**Kick-off: 5-inch FPV freestyle quadcopter**

Our customers fly acrobatics by live video and film them with an action camera. They crash often and do their own repairs. We plan 3,000 craft a year at a middle price: cost matters, but not ahead of flying.

**Flight**
- Pack: six cells, 22.2 V, 250 g, 80 x 40 x 45 mm, XT60 plug, two 20 mm straps.
- Action camera: 160 g, standard two-finger mount with an M5 bolt.
- Each rotor pulls up to 15 N. Total thrust must be at least six times the full take-off weight. Design for 8 g.
- Under 550 g without pack and action camera.

**Size**
- In that state, with propellers fitted, it goes into a case of 350 x 300 x 130 mm.

**Picture and radio**
- The flight camera is 20 mm wide, with M2 side holes 16 mm apart. It tilts by hand from level to 30 degrees up.
- No propeller may show within a horizontal field of 130 degrees.
- The lens must be shielded in a nose-first crash at every tilt.
- The video unit is 33.5 x 33.5 x 13 mm, with M2 holes on a 25.5 mm square and two antennas on 1/4-36 SMA threads.
- We also need a 915 MHz control link, satellite position, coloured lights on both sides, and USB-C that can be reached without taking anything apart.

**Use**
- Outdoors, -5 to 40 °C, with dust and wet grass but no rain.
- A broken arm or propeller must be replaceable on its own with hand tools and a soldering iron.

**Making**
We are a small drone maker with machining, sheet cutting, printing, moulding and electronics assembly within reach. Outside suppliers cover castings, forgings, pressings, rubber, finishing and catalogue parts.

# The design

## What the numbers ask for

I plan on a craft of 490 g. With the 250 g pack and the 160 g camera it takes off at 900 g, or 8.8 N. Four rotors at 15 N give 60 N, which is 6.8 times the weight. Hover needs only 2.2 N a rotor. The pack presses on its seat with 0.25 x 9.81 x 8 = 20 N, and the action camera pulls with 13 N. Crashes will load the frame harder than flight does, and only drop tests will settle those loads.

## Keeping the propellers out of the picture

The propellers are 129.4 mm across and the body is 40 mm wide at the front. To clear it by 4 mm, the front rotors must stand 89 mm from the centre line.

A square X with all rotors at ±89 mm is 178 + 129 = 307 mm both ways, so it misses the 300 mm side of the case. Its propellers also enter the picture at 57 degrees from straight ahead, which leaves a field of only 115 degrees.

I therefore pull the front pair back to y = -70 and put the rear pair at (±83.5, 69). The front arms run 14 degrees ahead of square and the rear arms 49 degrees behind it. At 35 degrees of tilt, the worst case, the lens is 39 mm ahead of the front rotor axes. The nearest blade is then 72 degrees off, a field of 144 degrees. Propellers on the same side pass 9.7 mm apart.

## Arms that can be replaced

A frame cut in one piece has fewer joints, but one broken arm scraps it all. I use four separate arms, 12 mm wide and 6 mm thick, clamped between two 2.5 mm plates. A central key locates their roots and two M3 screws hold each one. Turned over, a left arm is a right arm.

The rear arm is the worst case, with 82 mm free. Its moment is 15 x 82 = 1,230 N mm. Over a section modulus of 12 x 6² / 6 = 72 mm³ that gives 17 MPa, and at most 15 x 87 / 53 = 25 MPa through the screw hole inside the clamp.

Plates, key and arms are phenolic laminate. Handbooks give it about 100 MPa in bending; its fatigue life at the screw hole isn't shown and has to be tested. Carbon laminate is several times stiffer, but it costs more, conducts next to bare solder joints and screens the antennas. Phenolic laminate insulates, lets radio through and is cheap to replace.

The price is flexibility. At 7 GPa the rear arm rises 15 x 82³ / (3 x 7,000 x 216) = 1.8 mm at full thrust. With about 45 g at its end it rings near 70 Hz. That is below the rotor's 190 Hz in hover, but the flight controller will feel it. Idling rotors must stay well above the matching 4,200 rpm. The arm also leans the propeller in by about 0.7 mm, out of a gap of 3.2 mm to the rear panels.

All eight pieces are routed from flat sheet, so new outlines need no tooling. Outline corners have a radius of 1.7 mm for the cutter.

## A low body with the pack on top

Putting the video unit on top of the two control boards would raise the roof by at least 10 mm. It goes behind them instead, and 21.5 mm standoffs are enough. The top plate carries the pack between the action camera mount and the battery socket, where 96 mm is free for an 80 mm pack.

With 20 N in the middle of the 52 mm span between standoffs, the plate sees 260 N mm. At its 26 mm waist that is 10 MPa. Notches in its edges locate the straps.

The standoffs are turned 6061 aluminium, 5 mm across, with two flats for a spanner.

## Guarding the camera

Two milled 7075-T6 sides, 5.5 mm thick, take the nose hits. Moulded plastic sides would be cheaper, but this is where the craft lands. Silicone cheeks between sides and camera damp vibration and hold the tilt by friction. The camera swings from level to 35 degrees up. At the top it stops on the bottom plate, and at level on a strip of 1.6 mm laminate glued to that plate, because further down the glass would come out more.

At level tilt the top of the glass comes furthest forward. Sides that slope back evenly from their lower tip would leave it 3 mm out, so these stand almost upright to 27 mm above the floor and only then fall back. The glass lies about 1.5 mm behind their front edge at level and no less higher up. This costs mass and a bigger lever in a crash, and drop tests have to show how far the soft cheeks let the camera slide.

At 27 degrees up, the worst case, the sides reach 5.9 mm ahead of the glass along its line of sight. With square edges, 11 mm to the side, they would show 62 degrees off, inside a field of 130 degrees. A 1.8 mm bevel along the inner edge moves that to 12.8 mm and 65 degrees. The lower corners of the picture still show them.

## Motors

Each rotor is driven directly. At 1,900 rpm a volt the motor gives 0.005 N m an ampere: 0.12 N m at a lasting 24 A and 0.2 N m at 40 A. Hover takes about 0.2 x 2.2 / 15 = 0.03 N m.

At 30,000 rpm the back-EMF is 15.8 V, which leaves 6.4 V of the pack's 22.2 V for losses and sag. That this propeller gives 15 N at that speed is an estimate to be tested on a thrust stand.

The wound stator, magnets and 684 bearings are bought. Base and bell are turned and milled from 7075-T6. The flux ring is turned from free-cutting steel and the shaft from 420 stainless, hardened and ground. Thrust passes from a screw and washer under the shaft into the lower bearing, which bears on a shoulder in the base. The 0.2 mm air gap helps torque but tolerates no grit. For flying in dust it must grow, which costs torque; trials with grit have to show how far.

The motor screws pass through soft TPU feet. Brass sleeves in the feet let them come up tight. The screws' tips stop 1.1 mm below the winding.

## Eighty-four thousand mouldings

Each craft has 28 moulded pieces, or 84,000 a year. That pays for small moulds, and printing would be slow. Side panels, tail and socket cover are ABS; propellers, wire covers and light windows are polycarbonate; feet and action camera mount are TPU. Walls are mostly between 1 and 2 mm.

The propeller blades stay at least 1 mm thick along their middle out to the tip so that they fill. A thinner tip would fly better.

## Power, signals and lights

At the lasting load each motor takes 24 A at 14 V, so the pack gives 4 x 24 x 14 / 22.2 = 60.5 A. The boards add about 1 A, so the current is slightly over the XT60's lasting 60 A. In bursts it is 160 A against 180 A. A 250 g pack holds about 1.4 Ah and is empty after 1.4 x 3,600 / 61.5 = 82 seconds at the lasting load, but the overload stays open: before release the flight controller must hold the lasting current to 60 A. How warm the plug gets in such a run has to be measured. The speed controller's 40 V switches have room above a full pack's 25.2 V.

Three leads run along each arm under a cover. The two control boards sit on silicone grommets. USB-C opens through the belly. Each kind of plug-in lead has its own number of ways, so unlike leads cannot be swapped.

The satellite receiver looks up through the tail cap, and the two video antennas lean back and outward. The 915 MHz antenna lies under the tail. Its ends reach under the rear motor leads, and it is only 2 mm above the ground, so rough landings will hit it. It must be raised or shielded before release. Lamps shine through windows in both side panels.

## Building and mending it

The arms go on the bottom plate and the middle plate closes the clamp. Standoffs, nose and motors follow. The speed controller goes in next and is soldered from above before the flight controller covers it. The side panels then slide down the standoffs and the top plate closes the body.

To change an arm, the owner takes off the top plate and side panel, lifts the flight controller aside and unsolders three leads. Two screws then free the arm, and four more release the motor and foot for the new one. A propeller needs one M5 nut.

## Check against the brief

- **Thrust to weight:** 6.8 against 6, if the thrust test confirms 15 N.
- **Mass:** 490 g is planned against 550 g; parts, leads and solder must be added up.
- **Case:** met, 307 x 268 x 111 mm with propellers, in 350 x 300 x 130 mm.
- **Payload and 8 g:** the top plate sees 10 MPa of about 100; strap grip and the soft camera mount are to be tested.
- **Pack, camera, video and antenna fits:** met: 96 mm for the 80 mm pack, 22 and 25 mm notches for the straps, 22 mm for the camera, 34 mm for the video unit, 6.5 mm holes for the SMA threads.
- **Tilt:** met, to 35 degrees up against 30.
- **Clear field:** met, no propeller within 144 degrees at the worst tilt.
- **Lens shielding:** not shown for a crash. At rest the glass lies about 1.5 mm behind the sides at the worst tilt; how far the camera slides in a crash is to be tested, and if it slides further, the sides must grow.
- **Control link and position fix:** fitted, range and reception to be tested.
- **Lights and USB-C:** met.
- **Repair:** met, though an arm change is a bench job.
- **Weather:** missed for dust, because of the air gap; the rest is to be tested. The motors are open and the laminate's cut edges can take up water. Edges need sealing and boards a coating, neither in the model yet; the 10 W video unit's heat at 40 °C must be worked out.
- **Cost:** not costed; parts and labour must be priced before release.

There is no fuse and there are no propeller guards. Whether it may be sold so is your decision, still open. The radio disarms the motors, and pulling the plug isolates the pack. Owners solder their own repairs, so each craft needs a current-limited XT60 lead for the first power-up, which the model still lacks. The controllers' firmware, not shown either, must refuse to arm with the throttle up and cut a blocked rotor.

The model below still has the 0.2 mm air gap and the low, unshielded 915 MHz antenna, and both hold up its release.

design.py (build123d, millimetres) builds the pieces and their assembly, and ends with product, the parts list, where each made piece names the folder of its shop programs. Its other words: bodies: what moves as one, the first standing still; joins: how the copies of a body hold; joints: a tree, each at 0 in the pose drawn; holds_by: the pair that keeps a setting, or hand, or load; stops: copies that meet at the end of a range; cables: drawn only; order: each copy with the way it comes from, and how far; show: about six seconds of the product at work; carries: the load of its use; yearly: how many are made in a year; spec: the ratings, loads, sizes and flows of such a product; drives: what moves each axis; tools: tool points with their payload; balances: it walks, flies, swims or balances; tolerances: datums, sizes and fits that matter, by piece. Part 1 of 3:

FILE: design.py
"""Five-inch FPV freestyle quadcopter, deadcat layout. Nose toward -y, the craft's left toward +x."""
import functools
import math

from build123d import *


CUT, KEEP = Mode.SUBTRACT, Mode.INTERSECT
SIDES = (1, -1)  # left, right
CORNERS = [(a, b) for b in SIDES for a in SIDES]

# Levels above the floor
PLATE_T, ARM_T, POST_L = 2.5, 6, 21.5
ARM_Z = 6
BOTTOM_Z, MIDDLE_Z = ARM_Z - PLATE_T, ARM_Z + ARM_T
DECK_Z = MIDDLE_Z + PLATE_T
TOP_Z = DECK_Z + POST_L
ROOF_Z = TOP_Z + PLATE_T

# Rotor axes on the left side: x, y and the heading of the arm
FRONT, REAR = (89, -70, -14), (83.5, 69, 49)
ARM_HALF = 6
ARM_TIP = [(-20, ARM_HALF), (-14, 6.4), (-8, 9.4), (10, 9.4), (17.5, 2.6)]  # half of the motor pad, along and across the arm
MOTOR_PCD, MOTOR_RELIEF_D = 16, 7  # the 16 mm M3 motor face
FRONT_BOLT, REAR_BOLT = (-64.5, -1), (-87, 0)  # outer arm screws, along and across the arm
FRONT_LOBE, REAR_LOBE = -59.5, -82  # where the plates end on the arms
FRONT_COVER, REAR_COVER, COVER_END = -54, -77, -11.5
M3_CLEAR, M2_CLEAR, PRESS_NUT_HOLE = 3.2, 2.2, 4.2
ROUTER_R = 1.7  # corners of the routed outlines

# Body
POST_X, POST_D, POST_THREAD = 11, 5, 9
POST_FLATS, POST_FLAT_L = 4, 3  # for a spanner or a gripper
POST_YS = NOSE_POST, WAIST_POST, HIP_POST, TAIL_POST = -58, -6, 44, 57
STACK_Y, STACK_PITCH = -31.6, 20  # the 20 x 20 stack pattern
KEY_HALF, KEY_LONG, KEY_TONGUE, KEY_PLAY = 16.5, 14, (4, 19), 0.2
VIDEO_Y, VIDEO_W, VIDEO_H, VIDEO_PITCH, VIDEO_SOCKET_X = 19, 33.5, 13, 25.5, 11
USB_Y, USB_SLOT, USB_EAR_X = -84.5, (9.6, 3.9), 8.2  # USB-C from underneath
USB_RISE, USB_DEPTH, USB_TONGUE, USB_BOARD_T = 4.5, 6.2, 4.45, 1  # a USB Type-C receptacle with its mouth flush with the belly
SOCKET_W, SOCKET_L, SOCKET_PINS, SOCKET_EAR_T, SOCKET_TOP = 15.6, 8.2, 7.2, 2, 43.2  # XT60
SOCKET_WALL, SOCKET_KEY = 0.9, (2.75, 2.5)  # the XT60's shroud and its polarity key, two bevels at the minus end
CAP_FLANGE, CAP_LEAD_IN = 1.2, 0.5
CAP_DEPTH, CAP_WALL, CAP_GRIP = 2.8, 1.1, 0.15  # the dust cap's spigot in the XT60's shroud
CAP_TAB_W, CAP_TAB_L, CAP_TAB_SLOPE = 6, 6.5, 24  # the dust cap's pull tab droops behind it, between the antennas
SOCKET_NOTCH = [(SOCKET_W / 2 + 0.2, 62.8), (SOCKET_W / 2 + 0.2, 52.4)]  # the socket slides out with its leads on
RECEIVER_LEAD, COLLAR_D, COLLAR_BORE = (6.5, 52), 5.2, 3  # a collar keeps the lead off the plate's edge
WASHER_D, WASHER_T = 8, 1.2
CSK_D = 6.8  # ISO 10642 M3
TOP_EDGE = [(8, -84.5), (10, -86), (16.5, -86), (16.5, -77), (15.2, -72), (15.2, -46), (13, -43), (13, -21), (15.2, -18),
            (15.2, 4), (13, 8), (13, 33), (15.2, 37), (15.2, 48), (14.6, 53), (14.6, 62.8), *SOCKET_NOTCH]  # with two strap notches
TOP_VENTS = [((2, -63), (4.6, -60.5)), ((2, -58), (4.6, -55.5)), ((2, -53), (4.6, -50.5))]
TOP_SLOTS = [((-3.6, -24), (2.4, -14))] + [((2.8, y), (-1.2, y + 3.6)) for y in (3.5, 8.5, 13.5)]
TOP_VENT_W, TOP_SLOT_W = 1.8, 2
PAD_T = 1.5
PAD_EDGE = [(-10.5, -49.5), (-10.5, -18), (-6, -11.5), (-6, -1), (-9.5, 3), (-9.5, 35), (-6.5, 40), (-2.8, 40), (-2.8, 29.5), (3, 26),
            (3, 40), (7.5, 40), (10, 36), (10, 1.5), (7.4, -0.5), (7.4, -11), (10.8, -15.5), (10.8, -50.5), (7.5, -52), (7.5, -44),
            (-5.5, -36), (-5.5, -44.5)]
PAD_WINDOW = [(-5.5, -29), (-5.5, -21.5), (0.8, -11), (0.8, -1), (-2.8, 5), (-2.8, 23), (4.2, 17), (4.2, -35)]

# Camera cage, as y and z
CAGE_IN, CAGE_FACE, CAGE_OUT, CAGE_BEVEL, CAGE_NOSE_R = 11, 15.3, 16.5, 1.8, 4
CAGE_STEP_Z, CAGE_BOSS_Z, CAGE_TANG_Z = 34.5, 29, 11.5
CAGE_SCREW_X, CAGE_TOP_Y, CAGE_FOOT_YS, CAGE_HEEL = 13.6, -82, (-90, -83.5), -94.4
CAGE_FRONT = [(-92, ROOF_Z), (-109, 32), (-117.5, 27), (-118.8, 12), (-109.5, 2)]  # ahead of the glass at every tilt
CAGE_WINDOW = [(-86, 31), (-100, 30), (-107.5, 27), (-112, 17), (-103.5, 8.5), (-93, 8.5)]
CAGE_EDGE = [(-78.5, CAGE_BOSS_Z), (-78.5, CAGE_STEP_Z), (-86.2, CAGE_STEP_Z), (-86.2, ROOF_Z), *CAGE_FRONT, (CAGE_HEEL, 2), (CAGE_HEEL, ARM_Z),
             (-80, ARM_Z), (-80, CAGE_TANG_Z), (-93, CAGE_TANG_Z), *CAGE_WINDOW[::-1], (-86, CAGE_BOSS_Z)]
CAGE_WAIST = [(-126, 7.4), (-96.5, 7.4), (-96.5, 31), (-126, 31)]  # the face is sunk here
CAGE_POCKET, CAGE_POCKET_X = [(-114.6, 13), (-111.5, 8.5), (-100, 8.5), (-104, 13)], 13
CAGE_R = 1.3  # inside corners
PIVOT_Y, PIVOT_Z, CAMERA_TILT = -101.2, 11, 25
STOP_W, STOP_L, STOP_T, STOP_Y = 10, 4, 1.6, -106.4  # the camera's nose comes down on it at level
CAMERA_W, CAMERA_HOLES, CAMERA_NOSE, GLASS_D = 20, 16, 15.2, 15.4
CHEEK_X, CHEEK_SQUEEZE = 14, 0.2
CAMERA_WASHER_D, CAMERA_WASHER_T = 4.5, 0.3  # ISO 7092 M2, drawn down into the cheek
CHEEK_SLOTS = [((-94, 25), 5, -28), ((-99, 20.5), 4.4, 62), ((-101.5, 16.7), 4.2, -28)]  # middle, length, angle
VENT_FINS, VENT_PITCH, VENT_FIN_T, VENT_PARTING = 7, 2.7, 1.2, 35

# Action camera mount: three prongs with 3.2 gaps and an M5 bolt
MOUNT_HALF, MOUNT_FLANGE, MOUNT_SEAT, MOUNT_FLOOR = 9.5, 2.6, 2, 0.7
PRONG_T, PRONG_GAP, PRONG_R, BOLT_Y, BOLT_Z, BOLT_SEAT_X = 3, 3.2, 5, -77, 47, 6.6
BOLT_HOLE_D, BOLT_HEAD_D, BOLT_NUT_AF = 5.2, 9.3, 7.8  # the soft pockets grip head and nut
MOUNT_SIDE = [(-89.5, ROOF_Z), (-89.3, 39.8), (-86, 47.8), (-79.7, 53.5), (-74, 53.5), (-70.3, 51), (-63, 41.3), (-62.8, ROOF_Z)]
MOUNT_EAR = [(7, -85.8), (15, -85.8), (16.8, -84), (16.8, -78), (14.6, -70), (14.9, -56.5), (12.5, -54), (9, -54), (7, -57)]

# Side panel. Rows: y, then the outer x at each level
PANEL_WALL, PANEL_RELIEF = 1.6, 0.6
LEAD_GAP_Z = 19.6  # the motor leads pass under this edge
PANEL_LEVELS = (3, 14, 31.5, TOP_Z + 0.5)
PANEL_ROWS = [(-100, 18.2, 18.2, 18.2, 18.2), (-88, 18.2, 19.2, 19.2, 18.2), (-82, 18.2, 20.5, 20.5, 18.2), (-77, 18.2, 20, 20, 18.2),
              (-32, 18.2, 20, 20, 18.2), (-22, 18.3, 19.8, 20, 18.2), (-6, 18.4, 19.6, 19.8, 18.4), (0, 18.6, 18.6, 18.6, 18.6),
              (38, 18.6, 18.6, 18.6, 18.6), (46, 18.2, 19.2, 18.6, 17.6), (54, 17.3, 17.3, 16.4, 16.4), (64, 17.3, 17.3, 16.4, 16.4)]
PANEL_EDGE = [(-89, TOP_Z), (-87, 31), (-86, 19), (-91.5, 11.3), (-96, 10), (-96, 4.6), (-75, 4.6), (-70.5, 8), (-70, 12.3), (-68, 12.3),
              (-58.5, 15.2), (-55, LEAD_GAP_Z), (-44, LEAD_GAP_Z), (-42.5, 16), (-42, 8.5), (-27, 8.5), (-20.5, 14.8), (-17, LEAD_GAP_Z), (-2, LEAD_GAP_Z), (1, 17),
              (4, 18), (12, 31), (31.5, 31), (33.5, 29.5), (32.5, 25.5), (23.5, 16.5), (25, 13.7), (32, 13), (39, 11.5), (50, 9), (54, 7),
              (57.5, 17), (61, 24), (60, 29), (55, 34), (52, TOP_Z)]
PANEL_GROOVES = [[(-53.5, 26), (-45, 34), (-15, 34), (-15, 31.8), (-44, 31.8), (-50, 26)],
                 [(-56, 27.5), (-48.5, 35), (-46.5, 35), (-54.5, 27)],
                 [(-49, 23.5), (-45, 23), (-40, 18), (-26, 18), (-26, 16.8), (-41, 16.8), (-45.5, 21)],
                 [(-22, 22.5), (-14, 28), (-5, 29), (-5, 21.2), (-16, 21.2)],
                 [(-3, 29.2), (-3, 31.2), (10.5, 31.2), (9.3, 29.2)],
                 [(37, 24), (42, 26.2), (57, 30), (57, 28.8), (43, 24.8)],
                 [(40, 32.5), (47, 34.8), (52, 34.5), (54, 32.2)],
                 [(-67, 13.8), (-60, 22.3), (-55.5, 20.2), (-59.3, 16.3)],
                 [(-76, 16.8), (-74, 22.6), (-68.5, 26), (-61, TOP_Z), (-60, TOP_Z), (-63, 31.2), (-59.5, 31.2), (-57, 29), (-70.5, 13.6)],  # round the front lamps
                 [(12.2, 31), (16.8, TOP_Z), (18.2, TOP_Z), (13.6, 31)],
                 [(54.6, 17.5), (57.3, 23), (58.6, 23), (55.9, 17.5)]]
PANEL_RIDGES = [[(-50, 24.6), (-50, 25.6), (-11, 31), (-9.5, 32.2), (-8.5, 31.2), (-11, 29.9)],
                [(36, 22.5), (46.5, 24), (46.5, 18.5), (42, 15), (37.5, 16)],
                [(25, 15.5), (41, 30.5), (42, 29.8), (26, 15)],
                [(-59, 31.8), (-57, 34.5), (-55.8, 34.2), (-57.8, 31.6)]]
PANEL_LIPS = [(-77, -46), (-18, -1), (39, 50)]
PANEL_EYES = [(NOSE_POST, TOP_Z - 1, 17.6), (WAIST_POST, TOP_Z - 1, 17.9), (HIP_POST, TOP_Z - 1, 17.2),
              (NOSE_POST, DECK_Z + 1, 19.3), (HIP_POST, DECK_Z + 1, 18.2)]  # y, z, root x
EYE_D = POST_D + 0.2
LAMP_AT, LAMP_PITCH, LAMP_SLOPE = (-65.8, 23), 7, 48
LAMP_PANE = [(-4, -0.9), (-2, -2), (1.8, -1.8), (4, 1), (2.4, 2), (-1.6, 1.8)]
LAMP_DART = [(-44.5, 28.6), (-43, 30.5), (-34, 30.8), (-34.5, 29.5)]
REAR_PANES = [[(2.5, 33.4), (3.2, 34.8), (14.8, 34.8), (13.6, 33.4)], [(17, 33.4), (18, 34.7), (35.5, 34.7), (34.5, 33.4)]]
FRONT_LENS_X, REAR_LENS_X, LENS_T, LENS_POST, PANE_PLAY = 20 - PANEL_WALL, 18.6 - PANEL_WALL, 1.1, 1.2, 0.2
REAR_LAMP_AT, LAMP_NOTCHES = (19, 33), [(-11.2, -4.2), (-1.6, 2.8), (5.4, 11.2)]
STRIP_L, STRIP_W, STRIP_T, STRIP_PAD, STRIP_PITCH = 23, 4, 0.8, 10.35, 1.06

# Tail: a sloping deck that carries the SMA sockets and the GPS
DECK_SLOPE, SPLAY = 32, 9.5
TAIL = Pos(0, 68.5, 33.4) * Rot(-DECK_SLOPE, 0, 0)
SMA_X, SMA_SINK, SMA_D, SMA_HOLE, SMA_PITCH, SMA_OUT, TAIL_DECK_T = 7, 0.8, 6.35, 6.5, 0.706, 7, 2  # SMA, 1/4-36
TAIL_HALF, TAIL_ROOM, TAIL_RIM, TAIL_KEEL, TAIL_FRONT, TAIL_SPLIT = 13.8, 11.2, 0.6, 12.5, 63, 74
GPS_W, GPS_H, GPS_AT, TAPE_T, TAPE_W = 21, 8, 17.5, 1, 10
GPS_FLOOR = TAIL_RIM - 0.2 - GPS_H - TAPE_T
CAP_SCREW, CAP_T = (22, -5.5), 1.3
TAIL_GROOVES, TAIL_GROOVE_X = [[(65, 16), (66.6, 16), (70, 20.6), (68.4, 20.6)], [(66, 22.4), (78, 22.4), (73.5, 24), (67, 24)]], 13.1
TAIL_HORN = 30  # the block's walls carry the cap this far back, past the GPS
INSERT_D, INSERT_L, INSERT_HOLE, INSERT_X = 3, 3, 2.9, TAIL_HALF + 0.2  # M2 inserts
CAP_SKIRT = [(6, 5), (6, -1.5), (15, -2.5), (18.8, -7), (20.5, -8.5), (23.8, -8.5), (25.2, -6.5), (27, -2.6), (40, -2.2), (40, 5)]
COVER_TOP = 42.3
BAY_HALF, BAY_YS, BAY_WALL, BAY_Z, BAY_CATCH_Z, CATCH_RAMP = 15.3, (47.3, 63.3), 1.2, 6, 9.6, 0.3
AERIAL_Y, AERIAL_Z, AERIAL_D, AERIAL_HALF = 55.5, 4, 4, 68
CLIP_X, CLIP_W, CLIP_GAP, CLIP_BARB_Z = 9, 3, 3.7, 2.85  # the jaws squeeze the antenna's sleeve
RECEIVER_BOARD_T, COAX_AT, COAX_PLUG_H = 1, (-5.5, -3), 1.2  # an MHF4 plug under the receiver

# Motor 2306.5, heights from its face
BASE_T, BASE_DISC_D, BASE_HUB_D, BASE_LOBE_W, BASE_STEP_D, TUBE_D, TUBE_TOP = 3.2, 22, 14, 5.6, 12, 10.6, 13
BEARING_D, BEARING_BORE, BEARING_W, BEARING_ZS, BEARING_SHOULDER_D = 9, 4, 4, (2.3, 9), 8  # 684
BEARING_SEAT_D, JOURNAL_D = BEARING_D - 0.01, BEARING_BORE - 0.007  # N7 and g5: the shaft slides in and out by hand
BEARING_SEAT_BAND = [-0.009, 0.006]  # the limits of N7, from the seat as drawn
STATOR_D, STATOR_H, STATOR_Z, TEETH, COIL_OVER = 23, 6.5, 5.8, 12, 1.4
POLES, AIR_GAP, MAGNET_H, MAGNET_W = 14, 0.2, 7, 4.7
MAGNET_TOP = STATOR_Z + (STATOR_H + MAGNET_H) / 2
RING_D, RING_BORE, RING_SEAT_D, RING_Z, RING_SEAT_Z, RING_TOP = 28.6, 26.2, 27, 5, 13, 15.7
BELL_Z, SEAT_Z, SEAT_D, BELL_BORE, BELL_PRESS = 14.2, 17.8, 11, 5.5, 0.05
SPOKES, WINDOW_RS, SPOKE_WS = 5, (6.2, 12.2), (5.4, 3.2)
SPOKE_SLOT = [(7.6, 2.5), (11, 1.3)]  # the spokes fork toward the hub: radius and width at each end of the slot
COMB_Z, COMB_D, COMB_GAP = 11.5, RING_BORE - 0.1, 4.76  # teeth under the bell's rim space the magnets
SHAFT_D, SHAFT_TOP, SHAFT_THREAD_Z, SHAFT_FLANGE_D, SHAFT_PRESS = 5, 30, 22, 7, 0.03  # M5
SHAFT_LEAD = 0.35  # the press seat's lead-in; the nut draws the bell's hub square on the flange
SHAFT_FOOT = BEARING_ZS[0] - 0.1  # end play, so that the screw doesn't load the bearings
SHAFT_BORE, SHAFT_TAP, SHAFT_PILOT, SHAFT_HOLLOW = 2.05, 5.5, 7.5, 4  # solid between the two bores

# Propeller 5.1 x 4 x 3. Rows: radius, leading edge (across, height), trailing edge (across, height), thickness
HUB_D, HUB_H, BLADES = 13, 6, 3
BLADE_ROWS = [(4.6, 3.2, 4.9, -3, 1.1, 2.2), (9, 4.9, 5.1, -3.9, 0.8, 1.9), (14, 6.5, 5.4, -4.8, 0.6, 1.6), (21, 7.5, 5.4, -5, 0.6, 1.4),
              (30, 7.6, 5.2, -4.3, 0.6, 1.25), (40, 6.7, 4.8, -3.3, 0.8, 1.15), (50, 5, 3.8, -3, 1.2, 1.05), (58, 2.9, 3, -3.3, 1.3, 1),
              (62.5, 1.2, 2.5, -3.6, 1.3, 1), (64.6, -0.8, 2, -3.8, 1.3, 1)]  # 1 thick along the spine out to the tip
BLADE_EDGE, BLADE_CAMBER, BLADE_CREST, BLADE_STATIONS = 0.3, 0.05, 0.3, 12  # the aerofoil: its edges, its camber and its thickest place
BLADE_WALL, BLADE_NOSE, BLADE_TAIL = 1, 1, 1.1  # the least wall that the melt fills, between the round nose and the tapered tail
HUB_BORE, HUB_GATE_T = SHAFT_D + 0.1, 1.5  # moulded shut by its gate, then drilled
PROP_ANGLES = (55.5, -2.5, 34.5, 25.5)  # front left, front right, rear left, rear right
SPOKE_ANGLES = (8, 50, 10, 20)

# Foot outlines, along and across the arm
FOOT_SOLE = [(-8.7, 8), (-6.5, 9.6), (8, 9.6), (15.5, 2.2)]
FOOT_STEP = [(-9, 8.3), (-6.5, 10.9), (10.2, 10.9), (18.6, 2.7)]  # the toe is set back under the belt
FOOT_BELT = [(-9, 8.3), (-6.5, 10.9), (10.4, 11.2), (19.6, 3)]
FOOT_RIM = [(-8.8, 8.2), (-6.4, 10.7), (10.3, 10.8), (19.1, 2.9)]
SLEEVE_D, SLEEVE_L, FOOT_SQUEEZE = 4.5, 3, 0.2  # the motor screws come up tight on sleeves in the foot
FOOT_SEAT_Z, FOOT_BELT_Z = ARM_Z - SLEEVE_L, 5
COVER_W, COVER_H, COVER_WALL = 10.6, 4, 1.1

# Boards
BOARD_T, PRESS_NUT_H, BOARD_R = 1.6, 1.5, 1
GROMMET_D, GROMMET_NECK, GROMMET_FOOT, GROMMET_HEAD = 6, 4, 1.5, 3.5
ESC_W, ESC_END_W, ESC_L, ESC_WAIST, ESC_Z = 34, 30.5, 44, 9.5, DECK_Z + PRESS_NUT_H + GROMMET_FOOT  # its ends are narrower, for the motor leads
ESC_TOP = ESC_Z + BOARD_T
FC_W, FC_FRONT, FC_REAR, FC_Z = 29, -18.5, 14, ESC_TOP + GROMMET_HEAD + GROMMET_FOOT  # it ends ahead of the battery leads
PHASE_X, PHASE_YS = 13.7, (19.9, 16.4, 12.9)
BATTERY_PAD, CAPACITOR_PAD = (4.6, 18.6), (2.5, 20.7)
CAPACITOR_D, CAPACITOR_L, CAPACITOR_LEG, LEG_R = 10, 10.5, 0.6, 1.8
LIGHT_W, LIGHT_L, LIGHT_T, LIGHT_Y, LIGHT_Z = 26, 19, 1, -72, DECK_Z + TAPE_T
RECEIVER_PAD_Y, RECEIVER_PAD_PITCH = 10.5, 1.5
PLUG_DEPTH, PLUG_H, PLUG_OUT, PLUG_MOUTH, PLUG_INSET = 4.3, 2.9, 2, 2.6, 0.6  # JST SH
HARNESS_X, FC_MOUTH, FC_SIDE_MOUTH = -0.5, FC_FRONT + PLUG_INSET, 12.9
# Sockets: ways, x and y of the mouth, turn. Each kind of lead has its own number of ways: harness 8, video 7, GPS 6, USB 5, light board 4, strips 3
ESC_SOCKETS = [(8, HARNESS_X, PLUG_INSET - ESC_L / 2, 0)]
FC_SOCKETS = [(8, HARNESS_X, FC_MOUTH, 0), (5, 10, FC_MOUTH, 0), (4, -10.5, FC_MOUTH, 0), (7, FC_SIDE_MOUTH, 0, 90), (6, -FC_SIDE_MOUTH, 0, -90)]
LIGHT_SOCKETS = [(4, -3.5, LIGHT_L / 2 - PLUG_INSET, 180), *[(3, s * (LIGHT_W / 2 - PLUG_INSET), -5.9, s * 90) for s in SIDES]]


def figure(points, plane=Plane.XY, r=0):
    """A polygon on a plane, with all its corners rounded by r."""
    with BuildSketch(plane) as sketch:
        Polygon(*points, align=None)
        if r:
            fillet(sketch.vertices(), r)
    return sketch.sketch


def level(z):
    return Plane.XY.offset(z)


def side(x):
    return Plane.YZ.offset(x)


def across(y):
    """The plane at y, with x and z as its axes."""
    return Plane.XZ.offset(-y)


def both_sides(half):
    return [*half, *[(-x, y) for x, y in half[::-1]]]


def both_edges(half):
    return [*half, *[(u, -v) for u, v in half[::-1]]]


def polar(r, angle):
    return r * math.cos(math.radians(angle)), r * math.sin(math.radians(angle))


def on_arm(arm, along, athwart=0):
    x, y, heading = arm
    (a, b), (c, d) = polar(along, heading), polar(athwart, heading + 90)
    return x + a + c, y + b + d


def on_tail(along, up):
    """y and z of a point given along and above the tail's deck."""
    point = (TAIL * Pos(0, along, up)).position
    return point.Y, point.Z


def pairs(*points):
    return [(s * x, y) for x, y in points for s in SIDES]


def handed(part):
    with BuildPart() as other:
        add(part)
        mirror(about=Plane.YZ, mode=Mode.REPLACE)
    return other.part


MOTOR_HOLES = [polar(MOTOR_PCD / 2, 45 + 90 * k) for k in range(4)]
STACK_HOLES = [(a * STACK_PITCH / 2, STACK_Y + b * STACK_PITCH / 2) for a, b in CORNERS]
VIDEO_HOLES = [(a * VIDEO_PITCH / 2, VIDEO_Y + b * VIDEO_PITCH / 2) for a, b in CORNERS]
ARM_BOLTS = pairs(on_arm(FRONT, *FRONT_BOLT), on_arm(REAR, *REAR_BOLT))
POSTS = pairs(*[(POST_X, y) for y in POST_YS])
CAGE_FOOT_HOLES = pairs(*[(CAGE_SCREW_X, y) for y in CAGE_FOOT_YS])
CAGE_TOP_HOLES = pairs((CAGE_SCREW_X, CAGE_TOP_Y))
USB_HOLES = pairs((USB_EAR_X, USB_Y))
SMA_SEATS = [TAIL * Pos(s * SMA_X, 0, -SMA_SINK) * Rot(0, s * SPLAY, 0) for s in SIDES]
LOBES = [on_arm(FRONT, FRONT_LOBE, -ARM_HALF), on_arm(FRONT, FRONT_LOBE, ARM_HALF), (KEY_HALF, STACK_Y - KEY_LONG - 0.5),
         (KEY_HALF, STACK_Y + KEY_LONG - 1.3), on_arm(REAR, REAR_LOBE, -ARM_HALF), on_arm(REAR, REAR_LOBE, ARM_HALF)]



def make_bottom_plate():
    nose = [(6, -108.7), (8, -111), (CAGE_IN - 0.2, -111), (CAGE_IN - 0.2, CAGE_HEEL + 2), (16.4, CAGE_HEEL + 0.2), (16.4, -68), (22, -61.5)]
    with BuildPart() as plate:
        extrude(figure(both_sides([*nose, *LOBES, (15.5, -0.6)]), r=ROUTER_R), PLATE_T)
        with BuildSketch():
            with Locations(*CAGE_FOOT_HOLES, *POSTS[:4], *ARM_BOLTS, *STACK_HOLES):
                Circle(M3_CLEAR / 2)
            with Locations((0, USB_Y)):
                SlotOverall(*USB_SLOT)
            with Locations(*USB_HOLES):
                Circle(M2_CLEAR / 2)
            with Locations((0, -72), (0, STACK_Y)):
                RectangleRounded(12, 8, 3)  # air holes
        extrude(amount=PLATE_T, mode=CUT)
    return plate.part


def make_middle_plate():
    shelf = [(13.5, -78), (13.5, -65), (16.3, -62), (16.3, -57.7)]
    spine = [(15.6, -0.5), (15.6, 9), (13.4, 12.5), (13.4, 25.5), (15.6, 29), (15.4, 47), (14.5, 52), (14.5, 62.5)]
    with BuildPart() as plate:
        extrude(figure(both_sides([*shelf, *LOBES, *spine]), r=ROUTER_R), PLATE_T)
        with BuildSketch():
            with Locations(*POSTS):
                Circle(M3_CLEAR / 2)
            with Locations(*ARM_BOLTS, *STACK_HOLES):
                Circle(PRESS_NUT_HOLE / 2)
            with Locations(*VIDEO_HOLES):
                Circle(M2_CLEAR / 2)
            with Locations(RECEIVER_LEAD):
                Circle(COLLAR_D / 2 + 0.2)
            with Locations((0, STACK_Y), (0, VIDEO_Y)):
                RectangleRounded(11, 16, 3)  # air holes
        extrude(amount=PLATE_T, mode=CUT)
    return plate.part


def make_top_plate():
    with BuildPart() as plate:
        extrude(figure(both_sides(TOP_EDGE), r=ROUTER_R), PLATE_T)
        with BuildSketch():
            with Locations(*CAGE_TOP_HOLES, *POSTS[:2], *POSTS[6:]):
                Circle(M3_CLEAR / 2)
            vents = [((s * a, b), (s * c, d), TOP_VENT_W) for (a, b), (c, d) in TOP_VENTS for s in SIDES]
            for start, end, width in vents + [(*slot, TOP_SLOT_W) for slot in TOP_SLOTS]:
                SlotCenterPoint((Vector(start) + Vector(end)) / 2, end, width)
        extrude(amount=PLATE_T, mode=CUT)
        with Locations(*[(x, y, PLATE_T) for x, y in POSTS[2:6]]):
            CounterSinkHole(M3_CLEAR / 2, CSK_D / 2, counter_sink_angle=90)
    return plate.part


def arm(axis, root, holes):
    """An arm of the left side; turned over, it is the right one."""
    with BuildPart() as part:
        extrude(figure([*[on_arm(axis, u, v) for u, v in both_edges(ARM_TIP)], *root], r=ROUTER_R), ARM_T)
        with BuildSketch():
            with Locations(*holes, *[on_arm(axis, u, v) for u, v in MOTOR_HOLES]):
                Circle(M3_CLEAR / 2)
            with Locations(axis[:2]):
                Circle(MOTOR_RELIEF_D / 2)
        extrude(amount=ARM_T, mode=CUT)
    return part.part


def key_seat(way):
    """The edge of an arm's root that lies on the key, from the centre line outward."""
    x, face, tip = KEY_TONGUE[0] + KEY_PLAY, STACK_Y + way * (KEY_LONG + KEY_PLAY), STACK_Y + way * (KEY_TONGUE[1] + KEY_PLAY)
    return [(KEY_PLAY, tip), (x, tip), (x, face)]


def make_front_arm():
    flare = [on_arm(FRONT, -57, -ARM_HALF), (25, -63), (18, -68.5), (13, -68.5), (7, -63), (KEY_PLAY, -63)]
    return arm(FRONT, [*flare, *key_seat(-1), (14.5, STACK_Y - KEY_LONG - KEY_PLAY)], [POSTS[0], ARM_BOLTS[0]])


def make_rear_arm():
    heel = [(KEY_PLAY, -5), (6, -1), on_arm(REAR, -97.7, ARM_HALF)]
    return arm(REAR, [on_arm(REAR, -108.4, -ARM_HALF), *key_seat(1)[::-1], *heel], [POSTS[2], ARM_BOLTS[2]])


def make_arm_key():
    x, y = KEY_TONGUE
    half = [(x, -y), (x, -KEY_LONG), (KEY_HALF - 2, -KEY_LONG), (KEY_HALF - 2, KEY_LONG), (x, KEY_LONG), (x, y)]
    with BuildPart() as key:
        extrude(figure(both_sides(half), r=ROUTER_R), ARM_T)
        with BuildSketch():
            with GridLocations(STACK_PITCH, STACK_PITCH, 2, 2):
                Circle(M3_CLEAR / 2)
            RectangleRounded(11, 16, 3)
        extrude(amount=ARM_T, mode=CUT)
    return key.part


def make_standoff():
    with BuildPart() as post:
        with BuildSketch():
            Circle(POST_D / 2)
        extrude(amount=POST_L)
        chamfer(post.edges().filter_by(GeomType.CIRCLE), 0.3)
        Cylinder(1.25, 2 * POST_L, mode=CUT)
        with Locations((0, 0, 0), (0, 0, POST_L)):
            Cylinder(1.5, 2 * POST_THREAD, mode=CUT)  # M3
        with Locations(*[(0, s * (POST_FLATS + 1) / 2, POST_L / 2) for s in SIDES]):
            Box(POST_D, 1, POST_FLAT_L, mode=CUT)
    return post.part


def make_load_washer():
    with BuildPart() as washer:
        revolve(figure([(M3_CLEAR / 2, 0), (WASHER_D / 2, 0), (WASHER_D / 2, 0.4), (WASHER_D / 2 - 0.8, WASHER_T), (M3_CLEAR / 2, WASHER_T)], Plane.XZ))
    return washer.part


def make_battery_pad():
    with BuildPart() as pad:
        extrude(figure(PAD_EDGE, r=0.5), PAD_T)
        extrude(figure(PAD_WINDOW, r=0.5), PAD_T, mode=CUT)
    return pad.part


def make_foam_tape():
    with BuildPart() as tape:
        with BuildSketch():
            RectangleRounded(TAPE_W, TAPE_W, 1)
        extrude(amount=TAPE_T)
    return tape.part


# ---- Nose

def cage_outline():
    """The cage side seen from the left, with the cutter's radius in its inside corners."""
    inside = [(-86.2, CAGE_STEP_Z), (CAGE_HEEL, ARM_Z), *CAGE_WINDOW]
    with BuildSketch() as sketch:
        Polygon(*CAGE_EDGE, align=None)
        for corners, r in ((inside, CAGE_R), (CAGE_FRONT[1:-1], CAGE_NOSE_R)):
            fillet([v for v in sketch.vertices() if any(math.dist((v.X, v.Y), p) < 0.01 for p in corners)], r)
    return sketch.sketch


@functools.cache
def make_cage_left():
    with BuildPart() as cage:
        extrude(side(CAGE_IN) * cage_outline(), CAGE_OUT - CAGE_IN, dir=(1, 0, 0))
        for x in (CAGE_OUT, CAGE_IN):  # the inner bevel clears the camera's view
            nose = Wire.make_polygon([(x, y, z) for y, z in CAGE_FRONT], close=False)
            chamfer([e for e in cage.edges() if nose.distance_to(e.center()) < 0.5], CAGE_BEVEL)
        extrude(figure(CAGE_WAIST, side(CAGE_FACE), CAGE_R), 2, taper=-45, mode=CUT)
        extrude(figure(CAGE_POCKET, side(CAGE_POCKET_X), CAGE_R), 5, mode=CUT)
        with Locations((CAGE_SCREW_X, CAGE_TOP_Y, CAGE_STEP_Z - 2), *[(CAGE_SCREW_X, y, ARM_Z + 3) for y in CAGE_FOOT_YS]):
            Cylinder(1.5, 8, mode=CUT)  # M3
    return cage.part


def make_cage_right():
    return handed(make_cage_left())


@functools.cache
def make_cheek_left():
    inner = CAMERA_W / 2 - CHEEK_SQUEEZE
    flange = [(-87, 32), (-100.5, 31), (-108.5, 27.8), (-113.2, 16.8), (-104, 7.5), (-94, 7.5), (-92, 12), (-82, 12), (-82, 28.5), (-87, 28.5)]
    plug = [(-87.2, 30.8), (-100, 29.9), (-107.4, 26.9), (-111.8, 17), (-103.4, 8.6), (-96, 8.6), (-87.2, 27.5)]
    scoops = [[(-86.2, 27.5), (-90.6, 18.2), (-83, 15.2), (-83, 27.5)], [(-91.1, 17), (-93.3, 12.3), (-83, 12.3), (-83, 13.8)]]
    with BuildPart() as cheek:
        extrude(figure(flange, side(inner)), CAGE_IN - inner)
        extrude(figure(plug, side(CAGE_IN), 1.4), CHEEK_X - CAGE_IN)
        for top, low, heel, crown in scoops:
            ridge = [top, low, (low[0] + 1.2, low[1] + 0.1), (top[0] + 1.2, top[1])]
            loft([figure([top, low, heel, crown], side(CAGE_IN)), figure(ridge, side(CHEEK_X))], ruled=True)
        extrude(figure([(-90.7, 18), (-82.5, 14.8), (-82.5, 13.8), (-91.1, 17.1)], side(CAGE_IN)), CHEEK_X - CAGE_IN + 0.5)
        with BuildSketch(side(inner)):
            with Locations((PIVOT_Y, PIVOT_Z)):
                Circle(M2_CLEAR / 2)
            for middle, length, angle in CHEEK_SLOTS:
                with Locations(middle):
                    SlotOverall(length, 2, rotation=angle)
        extrude(amount=6, mode=CUT)
    return cheek.part


def make_cheek_right():
    return handed(make_cheek_left())


def make_camera_stop():
    with BuildPart() as stop:
        with BuildSketch():
            RectangleRounded(STOP_W, STOP_L, 1)
        extrude(amount=STOP_T)
    return stop.part


def make_nose_vent():
    with BuildPart() as vent:
        extrude(figure(both_sides([(10.8, -86.1), (10.8, -84.8), (16.4, -84.8), (16.4, -78.5), (10, -78.5), (8, -82)]), level(CAGE_STEP_Z)), TOP_Z - CAGE_STEP_Z)
        extrude(figure([(-88, 33.5), (-88, 38), (-86.2, 38), (-86.2, TOP_Z), (-85.5, TOP_Z), (-85.5, 33.5)], side(0)), CAGE_IN - 0.2, both=True)
        for k in range(VENT_FINS):
            out = k - VENT_FINS // 2
            keel, nose = 32 + 0.6 * abs(out), -94 + 0.3 * abs(out)
            fin = [(-87, 38), (nose + 2.4, 37.6), (nose + 0.4, 36.2), (nose, VENT_PARTING), (nose + 0.6, keel), (nose + 2.5, keel), (-87, 33.5)]
            extrude(figure(fin, side(out * VENT_PITCH)), VENT_FIN_T / 2, both=True)
        with Locations(*[(x, y, TOP_Z) for x, y in CAGE_TOP_HOLES]):
            Hole(M3_CLEAR / 2)
    return vent.part


def make_action_mount():
    plan = both_sides([(6.6, -90), (MOUNT_HALF + 0.2, -85.6), (MOUNT_HALF + 0.2, -62)])
    with BuildPart() as mount:
        with BuildSketch(side(0)) as profile:
            Polygon(*MOUNT_SIDE, align=None)
            fillet(profile.vertices().filter_by_position(Axis.Y, BOLT_Z + 2, 60), PRONG_R)
        extrude(amount=MOUNT_HALF + 1, both=True)
        extrude(figure(plan, level(ROOF_Z)), 20, taper=1, mode=KEEP)
        for s in SIDES:
            extrude(figure([(s * x, y) for x, y in MOUNT_EAR[::s]], level(ROOF_Z)), MOUNT_FLANGE, taper=4)
        with BuildSketch(level(ROOF_Z + MOUNT_FLOOR)):
            with Locations(*pairs(((PRONG_T + PRONG_GAP) / 2, BOLT_Y + 6))):
                Rectangle(PRONG_GAP - 0.1, 28)
        extrude(amount=16, taper=-0.6, mode=CUT)
        with Locations(*[(x, y, ROOF_Z + MOUNT_SEAT) for x, y in CAGE_TOP_HOLES + POSTS[:2]]):
            Hole(M3_CLEAR / 2)
        with BuildSketch(level(ROOF_Z + MOUNT_SEAT)):
            for x, y in CAGE_TOP_HOLES + POSTS[:2]:
                SlotCenterPoint((1.2 * x, y), (x, y), 6)  # seats of the screw heads, open to the side
        extrude(amount=1, mode=CUT)
        with BuildSketch(side(BOLT_SEAT_X)):
            with Locations((BOLT_Y, BOLT_Z)):
                RegularPolygon(BOLT_NUT_AF / 2, 6, major_radius=False)
        extrude(amount=4, mode=CUT)
        with Locations(Plane((-MOUNT_HALF - 1, BOLT_Y, BOLT_Z), z_dir=(-1, 0, 0))):
            CounterBoreHole(BOLT_HOLE_D / 2, BOLT_HEAD_D / 2, MOUNT_HALF + 1 - BOLT_SEAT_X, 2 * MOUNT_HALF)
    return mount.part


# ---- Side panels and their lights

def panel_layer(outer, inner, rows=PANEL_ROWS):
    """What lies between two depths under the left panel's skin."""
    heights = (-20, *PANEL_LEVELS, 60)
    sections = []
    for y, *xs in rows:
        line = list(zip((xs[0], *xs, xs[-1]), heights))
        sections.append(Wire.make_polygon([(x - outer, y, z) for x, z in line] + [(x - inner, y, z) for x, z in line[::-1]]))
    return Solid.make_loft(sections, ruled=True)


def panel_relief(figures, outer, inner):
    with BuildPart() as relief:
        for points in figures:
            extrude(figure(points, side(10)), 15)
        add(panel_layer(outer, inner), mode=KEEP)
    return relief.part


def pane(points, x, grown):
    return offset(figure(points, side(x)), grown, kind=Kind.INTERSECTION, mode=Mode.PRIVATE)


def lamp_place(k):
    return Vector(LAMP_AT) + Vector(polar(k * LAMP_PITCH, LAMP_SLOPE))


FRONT_PANES = [[(lamp_place(k).X + y, lamp_place(k).Y + z) for y, z in LAMP_PANE] for k in (-1, 0, 1)] + [LAMP_DART]


@functools.cache
def make_panel_left():
    with BuildPart() as panel:
        add(panel_relief([PANEL_EDGE], 0, PANEL_WALL))
        add(panel_relief(PANEL_GROOVES, -1, PANEL_RELIEF), mode=CUT)
        add(panel_relief(PANEL_RIDGES, -PANEL_RELIEF, 1))
        add(panel_relief([[(a, TOP_Z), (b, TOP_Z), (b, TOP_Z - 1.1), (a, TOP_Z - 1.1)] for a, b in PANEL_LIPS], 1, PANEL_WALL + 2))
        for points in FRONT_PANES + REAR_PANES:
            extrude(pane(points, 10, PANE_PLAY / 2), 15, dir=(1, 0, 0), mode=CUT)
        for y, z, root in PANEL_EYES:
            for x, width, thick in ((root, 8, 1.96), (POST_X - 1.6, 7.6, 1.76), (POST_X - 3.8, 3.2, 1.7)):
                with BuildSketch(side(x)):
                    with Locations((y, z)):
                        Rectangle(width, thick)
            loft(ruled=True)
            with Locations((POST_X, y, z)):
                Cylinder(EYE_D / 2, 3, mode=CUT)
    return panel.part


def make_panel_right():
    return handed(make_panel_left())


def lens(x, backing, panes):
    """Milky panes on a backing that is glued inside the panel."""
    with BuildPart() as part:
        extrude(figure(backing, side(x)), -LENS_T)
        for points in panes:
            extrude(pane(points, x, -PANE_PLAY / 2), PANEL_WALL, dir=(1, 0, 0))
    return part.part


@functools.cache
def make_front_lens_left():
    backing = [(-75.5, 15), (-68, 15), (-55, 27.6), (-33, 27.6), (-33, 31.3), (-64, 31.3), (-75.5, 19)]
    with BuildPart() as part:
        add(lens(FRONT_LENS_X, backing, FRONT_PANES))
        with BuildSketch(side(FRONT_LENS_X - LENS_T)):  # two posts carry the light strip
            with Locations(Pos(*LAMP_AT) * Rot(0, 0, LAMP_SLOPE)):
                with GridLocations(LAMP_PITCH, 0, 2, 1):
                    Rectangle(1.2, 3)
        extrude(amount=-LENS_POST)
    return part.part


def make_front_lens_right():
    return handed(make_front_lens_left())


@functools.cache
def make_rear_lens_left():
    """The strip lies flat on the backing with its lamps in notches, clear of the battery strap."""
    y, z = REAR_LAMP_AT
    with BuildPart() as part:
        add(lens(REAR_LENS_X, [(1, 31.3), (37, 31.3), (37, 35.6), (1, 35.6)], REAR_PANES))
        with BuildSketch(side(REAR_LENS_X)):
            for start, end in LAMP_NOTCHES:
                with Locations((y + start, z + 1.4)):
                    Rectangle(end - start, STRIP_W, align=(Align.MIN, Align.MAX))
        extrude(amount=-LENS_T, mode=CUT)
    return part.part


def make_rear_lens_right():
    return handed(make_rear_lens_left())


# ---- Tail

def make_socket_cover():
    plan = both_sides([(6, 42.7), (7.6, 48), (13, 48), (15, 50.5), (15, 60.5), (13.4, 63.3)])
    profile = [(42, ROOF_Z), (42, 39.5), (51, COVER_TOP), (64, COVER_TOP), (64, ROOF_Z)]
    with BuildPart() as cover:
        extrude(figure(plan, level(ROOF_Z)), 4, taper=5)
        extrude(figure(profile, side(0)), 16, both=True, mode=KEEP)
        extrude(figure(both_sides([(16.5, ROOF_Z), (13.9, COVER_TOP)]), across(TAIL_POST)), 20, both=True, mode=KEEP)  # bevelled shoulders
        with BuildSketch(level(ROOF_Z)):
            with Locations((0, TAIL_POST)):
                RectangleRounded(27.2, SOCKET_L + 0.4, 1)  # over the socket's ears
        extrude(amount=SOCKET_EAR_T, mode=CUT)
        with BuildSketch(level(ROOF_Z)):
            with Locations((0, TAIL_POST)):
                RectangleRounded(SOCKET_W + 0.4, SOCKET_L + 0.4, 1)
            with Locations(*POSTS[6:]):
                Circle(M3_CLEAR / 2)
        extrude(amount=5, mode=CUT)
    return cover.part


def socket_outline(inset, r):
    """The XT60's keyed outline, drawn in by inset; its minus end is toward -x."""
    x, y, (along, athwart) = SOCKET_W / 2, SOCKET_L / 2, SOCKET_KEY
    with BuildSketch() as outline:
        Polygon(*both_edges([(x, y), (along - x, y), (-x, y - athwart)]), align=None)
        if inset:
            offset(amount=-inset, kind=Kind.INTERSECTION)
        fillet(outline.vertices(), r)
    return outline.sketch


def cap_tab_line():
    """y and z along the underside of the dust cap's tab."""
    root, (back, down) = SOCKET_L / 2 + 0.5, polar(CAP_TAB_L, -CAP_TAB_SLOPE)
    return [(0, 0), (root, 0), (root + back, down)]


def make_dust_cap():
    """Plugs the battery socket's mouth; its flange's underside is at z = 0."""
    under = cap_tab_line()
    tip, drop = under[-1]
    with BuildPart() as cap:
        extrude(figure([*under, *[(y, z + CAP_FLANGE) for y, z in under[::-1]]], side(0)), CAP_TAB_W, both=True)
        with BuildSketch(level(drop)):
            RectangleRounded(CAP_TAB_W, 2 * tip, 1.5)
        extrude(amount=CAP_FLANGE - drop, taper=3, mode=KEEP)
        with BuildSketch():
            RectangleRounded(SOCKET_W + 0.4, SOCKET_L + 0.4, 1.2)
        extrude(amount=CAP_FLANGE, taper=10)
        extrude(socket_outline(SOCKET_WALL - CAP_GRIP, 0.9), -CAP_DEPTH)
        extrude(socket_outline(SOCKET_WALL - CAP_GRIP + CAP_WALL, 0.5), -CAP_DEPTH, mode=CUT)
        chamfer(cap.faces().filter_by(Plane.XY).sort_by(Axis.Z)[0].outer_wire().edges(), CAP_LEAD_IN)
    return cap.part


def under_tail_deck():
    """The room under the left half of the tail's deck and under the GPS floor."""
    floor_under = GPS_FLOOR - 1.3
    (y0, z0), (y1, z1) = on_tail(0, floor_under), on_tail(40, floor_under)
    with BuildPart() as room:
        extrude(figure([(-5, TAIL_FRONT - 0.5), (TAIL_ROOM + 0.2, TAIL_FRONT - 0.5), (TAIL_ROOM + 0.2, TAIL_SPLIT + 0.5), (-5, TAIL_SPLIT + 0.5)], level(8)), 35, taper=0.7)
        split(bisect_by=Plane(SMA_SEATS[0]).offset(-TAIL_DECK_T), keep=Keep.BOTTOM)
        with BuildPart(mode=Mode.ADD):
            extrude(figure([(-5, 70), (TAIL_ROOM + 0.2, 70), (TAIL_ROOM + 0.2, 100), (-5, 100)], level(8)), 20, taper=0.7)
            extrude(figure([(y0, z0), (y1, z1), (y0, z1)], side(0)), 20, both=True, mode=KEEP)
    return room.part


def gps_pocket():
    with BuildPart() as pocket:
        extrude(figure(both_sides([(GPS_W / 2 + 0.2, TAIL_SPLIT + 0.2), (GPS_W / 2 + 0.2, 110)]), level(8)), 35, taper=-0.7)
        split(bisect_by=Plane(TAIL).offset(GPS_FLOOR), keep=Keep.TOP)
    return pocket.part


TAIL_SIDE = [(TAIL_FRONT, DECK_Z), (TAIL_FRONT, TAIL_KEEL), (80, TAIL_KEEL), (86.5, 10.4), (88.9, 12), on_tail(26, -2.4), on_tail(TAIL_HORN, -1.6),
             on_tail(TAIL_HORN, TAIL_RIM), on_tail(-6.5, TAIL_RIM)]


def tail_blank():
    """The tail block as moulded."""
    with BuildPart() as block:
        extrude(figure(TAIL_SIDE, side(0)), TAIL_HALF + 1)
        extrude(figure(both_sides([(TAIL_HALF + 0.1, 55), (TAIL_HALF + 0.1, 89.4), (11.8, 95)]), level(8)), 35, taper=0.7, mode=KEEP)
        with BuildPart(mode=CUT):  # the seat of the SMA socket leans outward
            extrude(figure([(-1, 55), (16, 55), (16, TAIL_SPLIT), (-1, TAIL_SPLIT)], level(20)), 25)
            split(bisect_by=Plane(SMA_SEATS[0]), keep=Keep.TOP)
        add(under_tail_deck(), mode=CUT)
        add(gps_pocket(), mode=CUT)
        extrude(figure([(11.5, 59), (TAIL_HALF - 0.1, 59), (TAIL_HALF - 0.1, TAIL_FRONT + 1), (11.5, TAIL_FRONT + 1)], level(DECK_Z)), POST_L - 1.5, taper=0.7)
        with Locations((POST_X, TAIL_POST, DECK_Z)):
            Cone(3.7, 3.5, 18.5, align=(Align.CENTER, Align.CENTER, Align.MIN))
            Cone(EYE_D / 2 + 0.15, EYE_D / 2 - 0.07, POST_L, align=(Align.CENTER, Align.CENTER, Align.MIN), mode=CUT)
        extrude(figure([(11.9, 60), (13.3, 60), (13.3, 62.5), (11.9, 62.5)], level(TOP_Z - 1.5)), 1.5)  # stops under the top plate
        for points in TAIL_GROOVES:
            extrude(figure(points, side(TAIL_GROOVE_X)), 2, dir=(1, 0, 0), mode=CUT)
        mirror(about=Plane.YZ)
    return block.part


def make_tail_block():
    with BuildPart() as block:
        add(tail_blank())
        with Locations(*SMA_SEATS):
            Cylinder(SMA_HOLE / 2, 8, mode=CUT)
        with Locations(side(0)):
            with Locations(on_tail(*CAP_SCREW)):
                Cylinder(INSERT_HOLE / 2, 2 * TAIL_HALF + 2, mode=CUT)
    return block.part


def make_gps_cap():
    """In the axes of the tail's deck."""
    inner = TAIL_HALF + 0.15
    plan = both_sides([(inner + CAP_T, 6.8), (inner + CAP_T, 27), (10, 38.5)])
    room = both_sides([(inner + 0.1, 0), (inner + 0.1, 26.7), (9.2, 37.2)])
    with BuildPart() as cap:
        loft([figure([(x + math.copysign(0.2, x), y + 0.2 * (y > 30)) for x, y in plan], level(-9)), figure(plan, level(TAIL_RIM + CAP_T))], ruled=True)
        extrude(figure(room, level(-9)), 9 + TAIL_RIM, taper=0.6, mode=CUT)
        extrude(figure(CAP_SKIRT, side(0)), 20, both=True, mode=KEEP)
        extrude(figure(both_sides([(9, 10), (10.5, 12), (10.5, 25), (7, 33)]), level(TAIL_RIM + CAP_T)), 0.7, taper=30)
        with Locations(side(0)):
            with Locations(CAP_SCREW):
                Cylinder(M2_CLEAR / 2, 40, mode=CUT)
    return cap.part

def make_receiver_bay():
    front, back = BAY_YS
    skid = [(38, MIDDLE_Z), (43.5, 8.5), (46.5, 2.6), (49, 2), (52, BAY_Z), (52, MIDDLE_Z)]
    with BuildPart() as bay:
        extrude(figure(both_sides([(BAY_HALF, front), (BAY_HALF, back)]), level(MIDDLE_Z)), BAY_Z - MIDDLE_Z, taper=-0.6)
        for s in SIDES:
            with BuildPart():
                extrude(figure(skid, side(0)), s * 20)
                wall = [(BAY_HALF - BAY_WALL, MIDDLE_Z), (BAY_HALF, MIDDLE_Z), (BAY_HALF + 0.063, BAY_Z), (BAY_HALF, 1), (BAY_HALF - BAY_WALL + 0.15, 1)]
                extrude(figure([(s * x, z) for x, z in wall], across(55)), 20, mode=KEEP)
        inside = both_sides([(BAY_HALF - BAY_WALL, front + BAY_WALL), (BAY_HALF - BAY_WALL, back - BAY_WALL)])
        extrude(figure(inside, level(MIDDLE_Z - BAY_WALL)), -10, taper=-0.8, mode=CUT)
        with BuildSketch(level(BAY_CATCH_Z)):
            with Locations((0, front + 0.5), (0, back - 0.5)):
                Rectangle(7, 2 * BAY_WALL)  # ledges for the flap's catches
        extrude(amount=5, mode=CUT)
        with Locations(*[(x, y, MIDDLE_Z) for x, y in POSTS[6:]]):
            Hole(M3_CLEAR / 2, 2)
        with BuildSketch(level(MIDDLE_Z)):
            with Locations(RECEIVER_LEAD):
                Circle(COLLAR_D / 2)
        extrude(amount=PLATE_T + 0.3, taper=1)
        with BuildSketch(level(MIDDLE_Z - BAY_WALL)):
            with Locations(RECEIVER_LEAD):
                Circle(COLLAR_BORE / 2)
        extrude(amount=BAY_WALL + PLATE_T + 0.3, taper=-0.8, mode=CUT)
    return bay.part


def clip_windows():
    """Openings in the flap above the barbs of the antenna clips."""
    with BuildPart() as windows:
        with BuildSketch(level(CLIP_BARB_Z)):
            with Locations(*pairs((CLIP_X, AERIAL_Y))):
                Rectangle(CLIP_W + 0.6, CLIP_GAP)
        extrude(amount=6, taper=-0.8)
    return windows.part


def make_receiver_flap():
    front, back = BAY_YS[0] + BAY_WALL + 0.05, BAY_YS[1] - BAY_WALL - 0.05
    top, barb, r = MIDDLE_Z - BAY_WALL, BAY_CATCH_Z + CATCH_RAMP, CLIP_GAP / 2
    with BuildPart() as flap:
        extrude(figure(both_sides([(BAY_HALF - BAY_WALL - 0.1, front), (BAY_HALF - BAY_WALL - 0.1, back)]), level(BAY_Z)), 1.1)
        for y, out in ((front, -1), (back, 1)):
            catch = [(0, BAY_Z), (0.04, BAY_CATCH_Z), (0.45, barb), (0.45, barb + 0.2), (-0.1, top), (-0.75, top), (-0.85, BAY_Z)]
            extrude(figure([(y + out * a, z) for a, z in catch], side(0)), 3, both=True)
        for s, way in CORNERS:  # clips for the T antenna
            jaw = [(r, BAY_Z + 0.5), (r, CLIP_BARB_Z), (r - 0.25, CLIP_BARB_Z), (r - 0.25, CLIP_BARB_Z - 0.25), (r + 0.25, 1.8), (r + 1, 1.8), (r + 1.15, BAY_Z + 0.5)]
            extrude(figure([(AERIAL_Y + way * a, z) for a, z in jaw], side(s * CLIP_X)), CLIP_W / 2, both=True)
        add(clip_windows(), mode=CUT)
        with BuildSketch(level(BAY_Z)):
            with Locations((0, back - 1.2)):
                RectangleRounded(10, 1.2, 0.4)  # the tab that pulls it open
        extrude(amount=-3.5, taper=1)
        with BuildSketch(level(BAY_Z)):
            with Locations((1, AERIAL_Y)):
                SlotOverall(6, 3)  # passes the antenna's plug
        extrude(amount=1.1, mode=CUT)
    return flap.part


# ---- On the arms

def make_foot():
    pocket = both_edges([(u + 0.1 * (u > 0), v + 0.1) for u, v in ARM_TIP])
    with BuildPart() as foot:
        for tier in (((FOOT_SOLE, 0), (FOOT_STEP, FOOT_BELT_Z)), ((FOOT_BELT, FOOT_BELT_Z), (FOOT_RIM, MIDDLE_Z))):
            loft([figure(both_edges(points), level(z)) for points, z in tier], ruled=True)
        extrude(figure(pocket, level(ARM_Z)), ARM_T + 1, taper=-0.7, mode=CUT)
        extrude(figure([(-15, ARM_Z), (-4.5, ARM_Z), (-2.5, ARM_Z + 1.5), (-1, MIDDLE_Z + 1), (-15, MIDDLE_Z + 1)], across(0)), 15, both=True, mode=CUT)
        with BuildSketch():
            with Locations(*MOTOR_HOLES):
                Circle(3.1)
            with Locations(*MOTOR_HOLES[1:3]):  # the inner seats are open toward the body
                Rectangle(5, 6.2, align=(Align.MAX, Align.CENTER))
        extrude(amount=FOOT_SEAT_Z - FOOT_SQUEEZE, taper=1, mode=CUT)
        with BuildSketch():
            with Locations(*MOTOR_HOLES):
                Circle(SLEEVE_D / 2 - 0.05)
        extrude(amount=ARM_Z, mode=CUT)
        Cone(3.2, 3, ARM_Z, align=(Align.CENTER, Align.CENTER, Align.MIN), mode=CUT)
    return foot.part


def wire_cover(start):
    half, inner, under = COVER_W / 2, COVER_W / 2 - COVER_WALL, COVER_H - COVER_WALL
    arch = [(half, 0), (half - 0.1, COVER_H - 1.2), (half - 1.3, COVER_H), (1.3 - half, COVER_H), (0.1 - half, COVER_H - 1.2), (-half, 0),
            (-inner, 0), (0.1 - inner, under - 0.6), (0.7 - inner, under), (inner - 0.7, under), (inner - 0.1, under - 0.6), (inner, 0)]
    with BuildPart() as cover:
        extrude(figure(arch, side(start)), COVER_END - start)
        extrude(figure([(start, 0), (COVER_END, 0), (COVER_END - 0.1, COVER_H), (start + 0.1, COVER_H)], across(0)), COVER_W, both=True, mode=KEEP)
    return cover.part


def make_front_wire_cover():
    return wire_cover(FRONT_COVER)


def make_rear_wire_cover():
    return wire_cover(REAR_COVER)


# ---- Motor

def turned(profile):
    """A solid of revolution about z from (diameter, z) corners."""
    with BuildPart() as part:
        revolve(figure([(d / 2, z) for d, z in profile], Plane.XZ))
    return part.part


def make_motor_base():
    low, high = BEARING_ZS[0] + BEARING_W, BEARING_ZS[1]
    with BuildPart() as base:
        add(turned([(BEARING_D + 0.6, 0), (BASE_DISC_D, 0), (BASE_DISC_D, BASE_T), (BASE_STEP_D, BASE_T), (BASE_STEP_D, STATOR_Z), (TUBE_D, STATOR_Z),
                    (TUBE_D, TUBE_TOP - 0.3), (TUBE_D - 0.6, TUBE_TOP), (BEARING_D + 0.6, TUBE_TOP), (BEARING_SEAT_D, TUBE_TOP - 0.3), (BEARING_SEAT_D, high),
                    (BEARING_SHOULDER_D, high), (BEARING_SHOULDER_D, low), (BEARING_SEAT_D, low), (BEARING_SEAT_D, 0.3)]))
        with BuildSketch() as star:
            Circle(BASE_HUB_D / 2)
            for angle in (45, 135):
                SlotCenterToCenter(MOTOR_PCD, BASE_LOBE_W, rotation=angle)
            fillet([v for v in star.vertices() if abs(math.hypot(v.X, v.Y) - BASE_HUB_D / 2) < 0.01 and min(abs(v.X), abs(v.Y)) > 0.1], 1.7)
        extrude(amount=TUBE_TOP, mode=KEEP)
        with Locations(*MOTOR_HOLES):
            Cylinder(1.5, 2 * BASE_T, mode=CUT)  # M3
    return base.part


def spoke_slot():
    (inner, wide), (outer, narrow) = SPOKE_SLOT
    flank = math.degrees(math.acos((wide - narrow) / 2 / (outer - inner)))
    with BuildSketch() as slot:
        Polygon(*both_edges([(r + u, v) for r, w in SPOKE_SLOT for u, v in [polar(w / 2, flank)]])[::-1], align=None)
        for r, w in SPOKE_SLOT:
            with Locations((r, 0)):
                Circle(w / 2)
    return slot.sketch


def bell_windows():
    """The air windows between the spokes, and the slot in each spoke."""
    inner, outer = WINDOW_RS
    with BuildSketch() as windows:
        Circle(outer)
        Circle(inner, mode=CUT)
        with PolarLocations(0, SPOKES):
            Polygon(*both_edges([(inner - 0.7, SPOKE_WS[0] / 2), (outer, SPOKE_WS[1] / 2)]), align=None, mode=CUT)
        fillet(windows.vertices(), 1.3)
        with PolarLocations(0, SPOKES):
            add(spoke_slot())
    return windows.sketch


def make_bell_top():
    rim, inside = RING_SEAT_D + BELL_PRESS, 2 * WINDOW_RS[1]
    with BuildPart() as bell:
        add(turned([(BELL_BORE + 0.6, BELL_Z), (inside, BELL_Z), (inside, COMB_Z), (COMB_D, COMB_Z), (COMB_D, RING_SEAT_Z), (rim - 0.4, RING_SEAT_Z),
                    (rim, RING_SEAT_Z + 0.3), (rim, RING_TOP), (inside, RING_TOP), (SEAT_D, SEAT_Z - 0.6), (SEAT_D, SEAT_Z), (BELL_BORE, SEAT_Z),
                    (BELL_BORE, BELL_Z + 0.3)]))
        extrude(bell_windows(), SEAT_Z, mode=CUT)
        with BuildSketch(level(COMB_Z)):
            with PolarLocations(COMB_D / 2, POLES):
                Rectangle(3, COMB_GAP)
        extrude(amount=MAGNET_TOP - COMB_Z, mode=CUT)
    return bell.part


def make_flux_ring():
    return turned([(RING_BORE, RING_Z), (RING_D - 0.6, RING_Z), (RING_D, RING_Z + 0.3), (RING_D, RING_TOP - 0.2), (RING_D - 0.4, RING_TOP),
                   (RING_SEAT_D + 0.4, RING_TOP), (RING_SEAT_D, RING_TOP - 0.2), (RING_SEAT_D, RING_SEAT_Z), (RING_BORE, RING_SEAT_Z)])
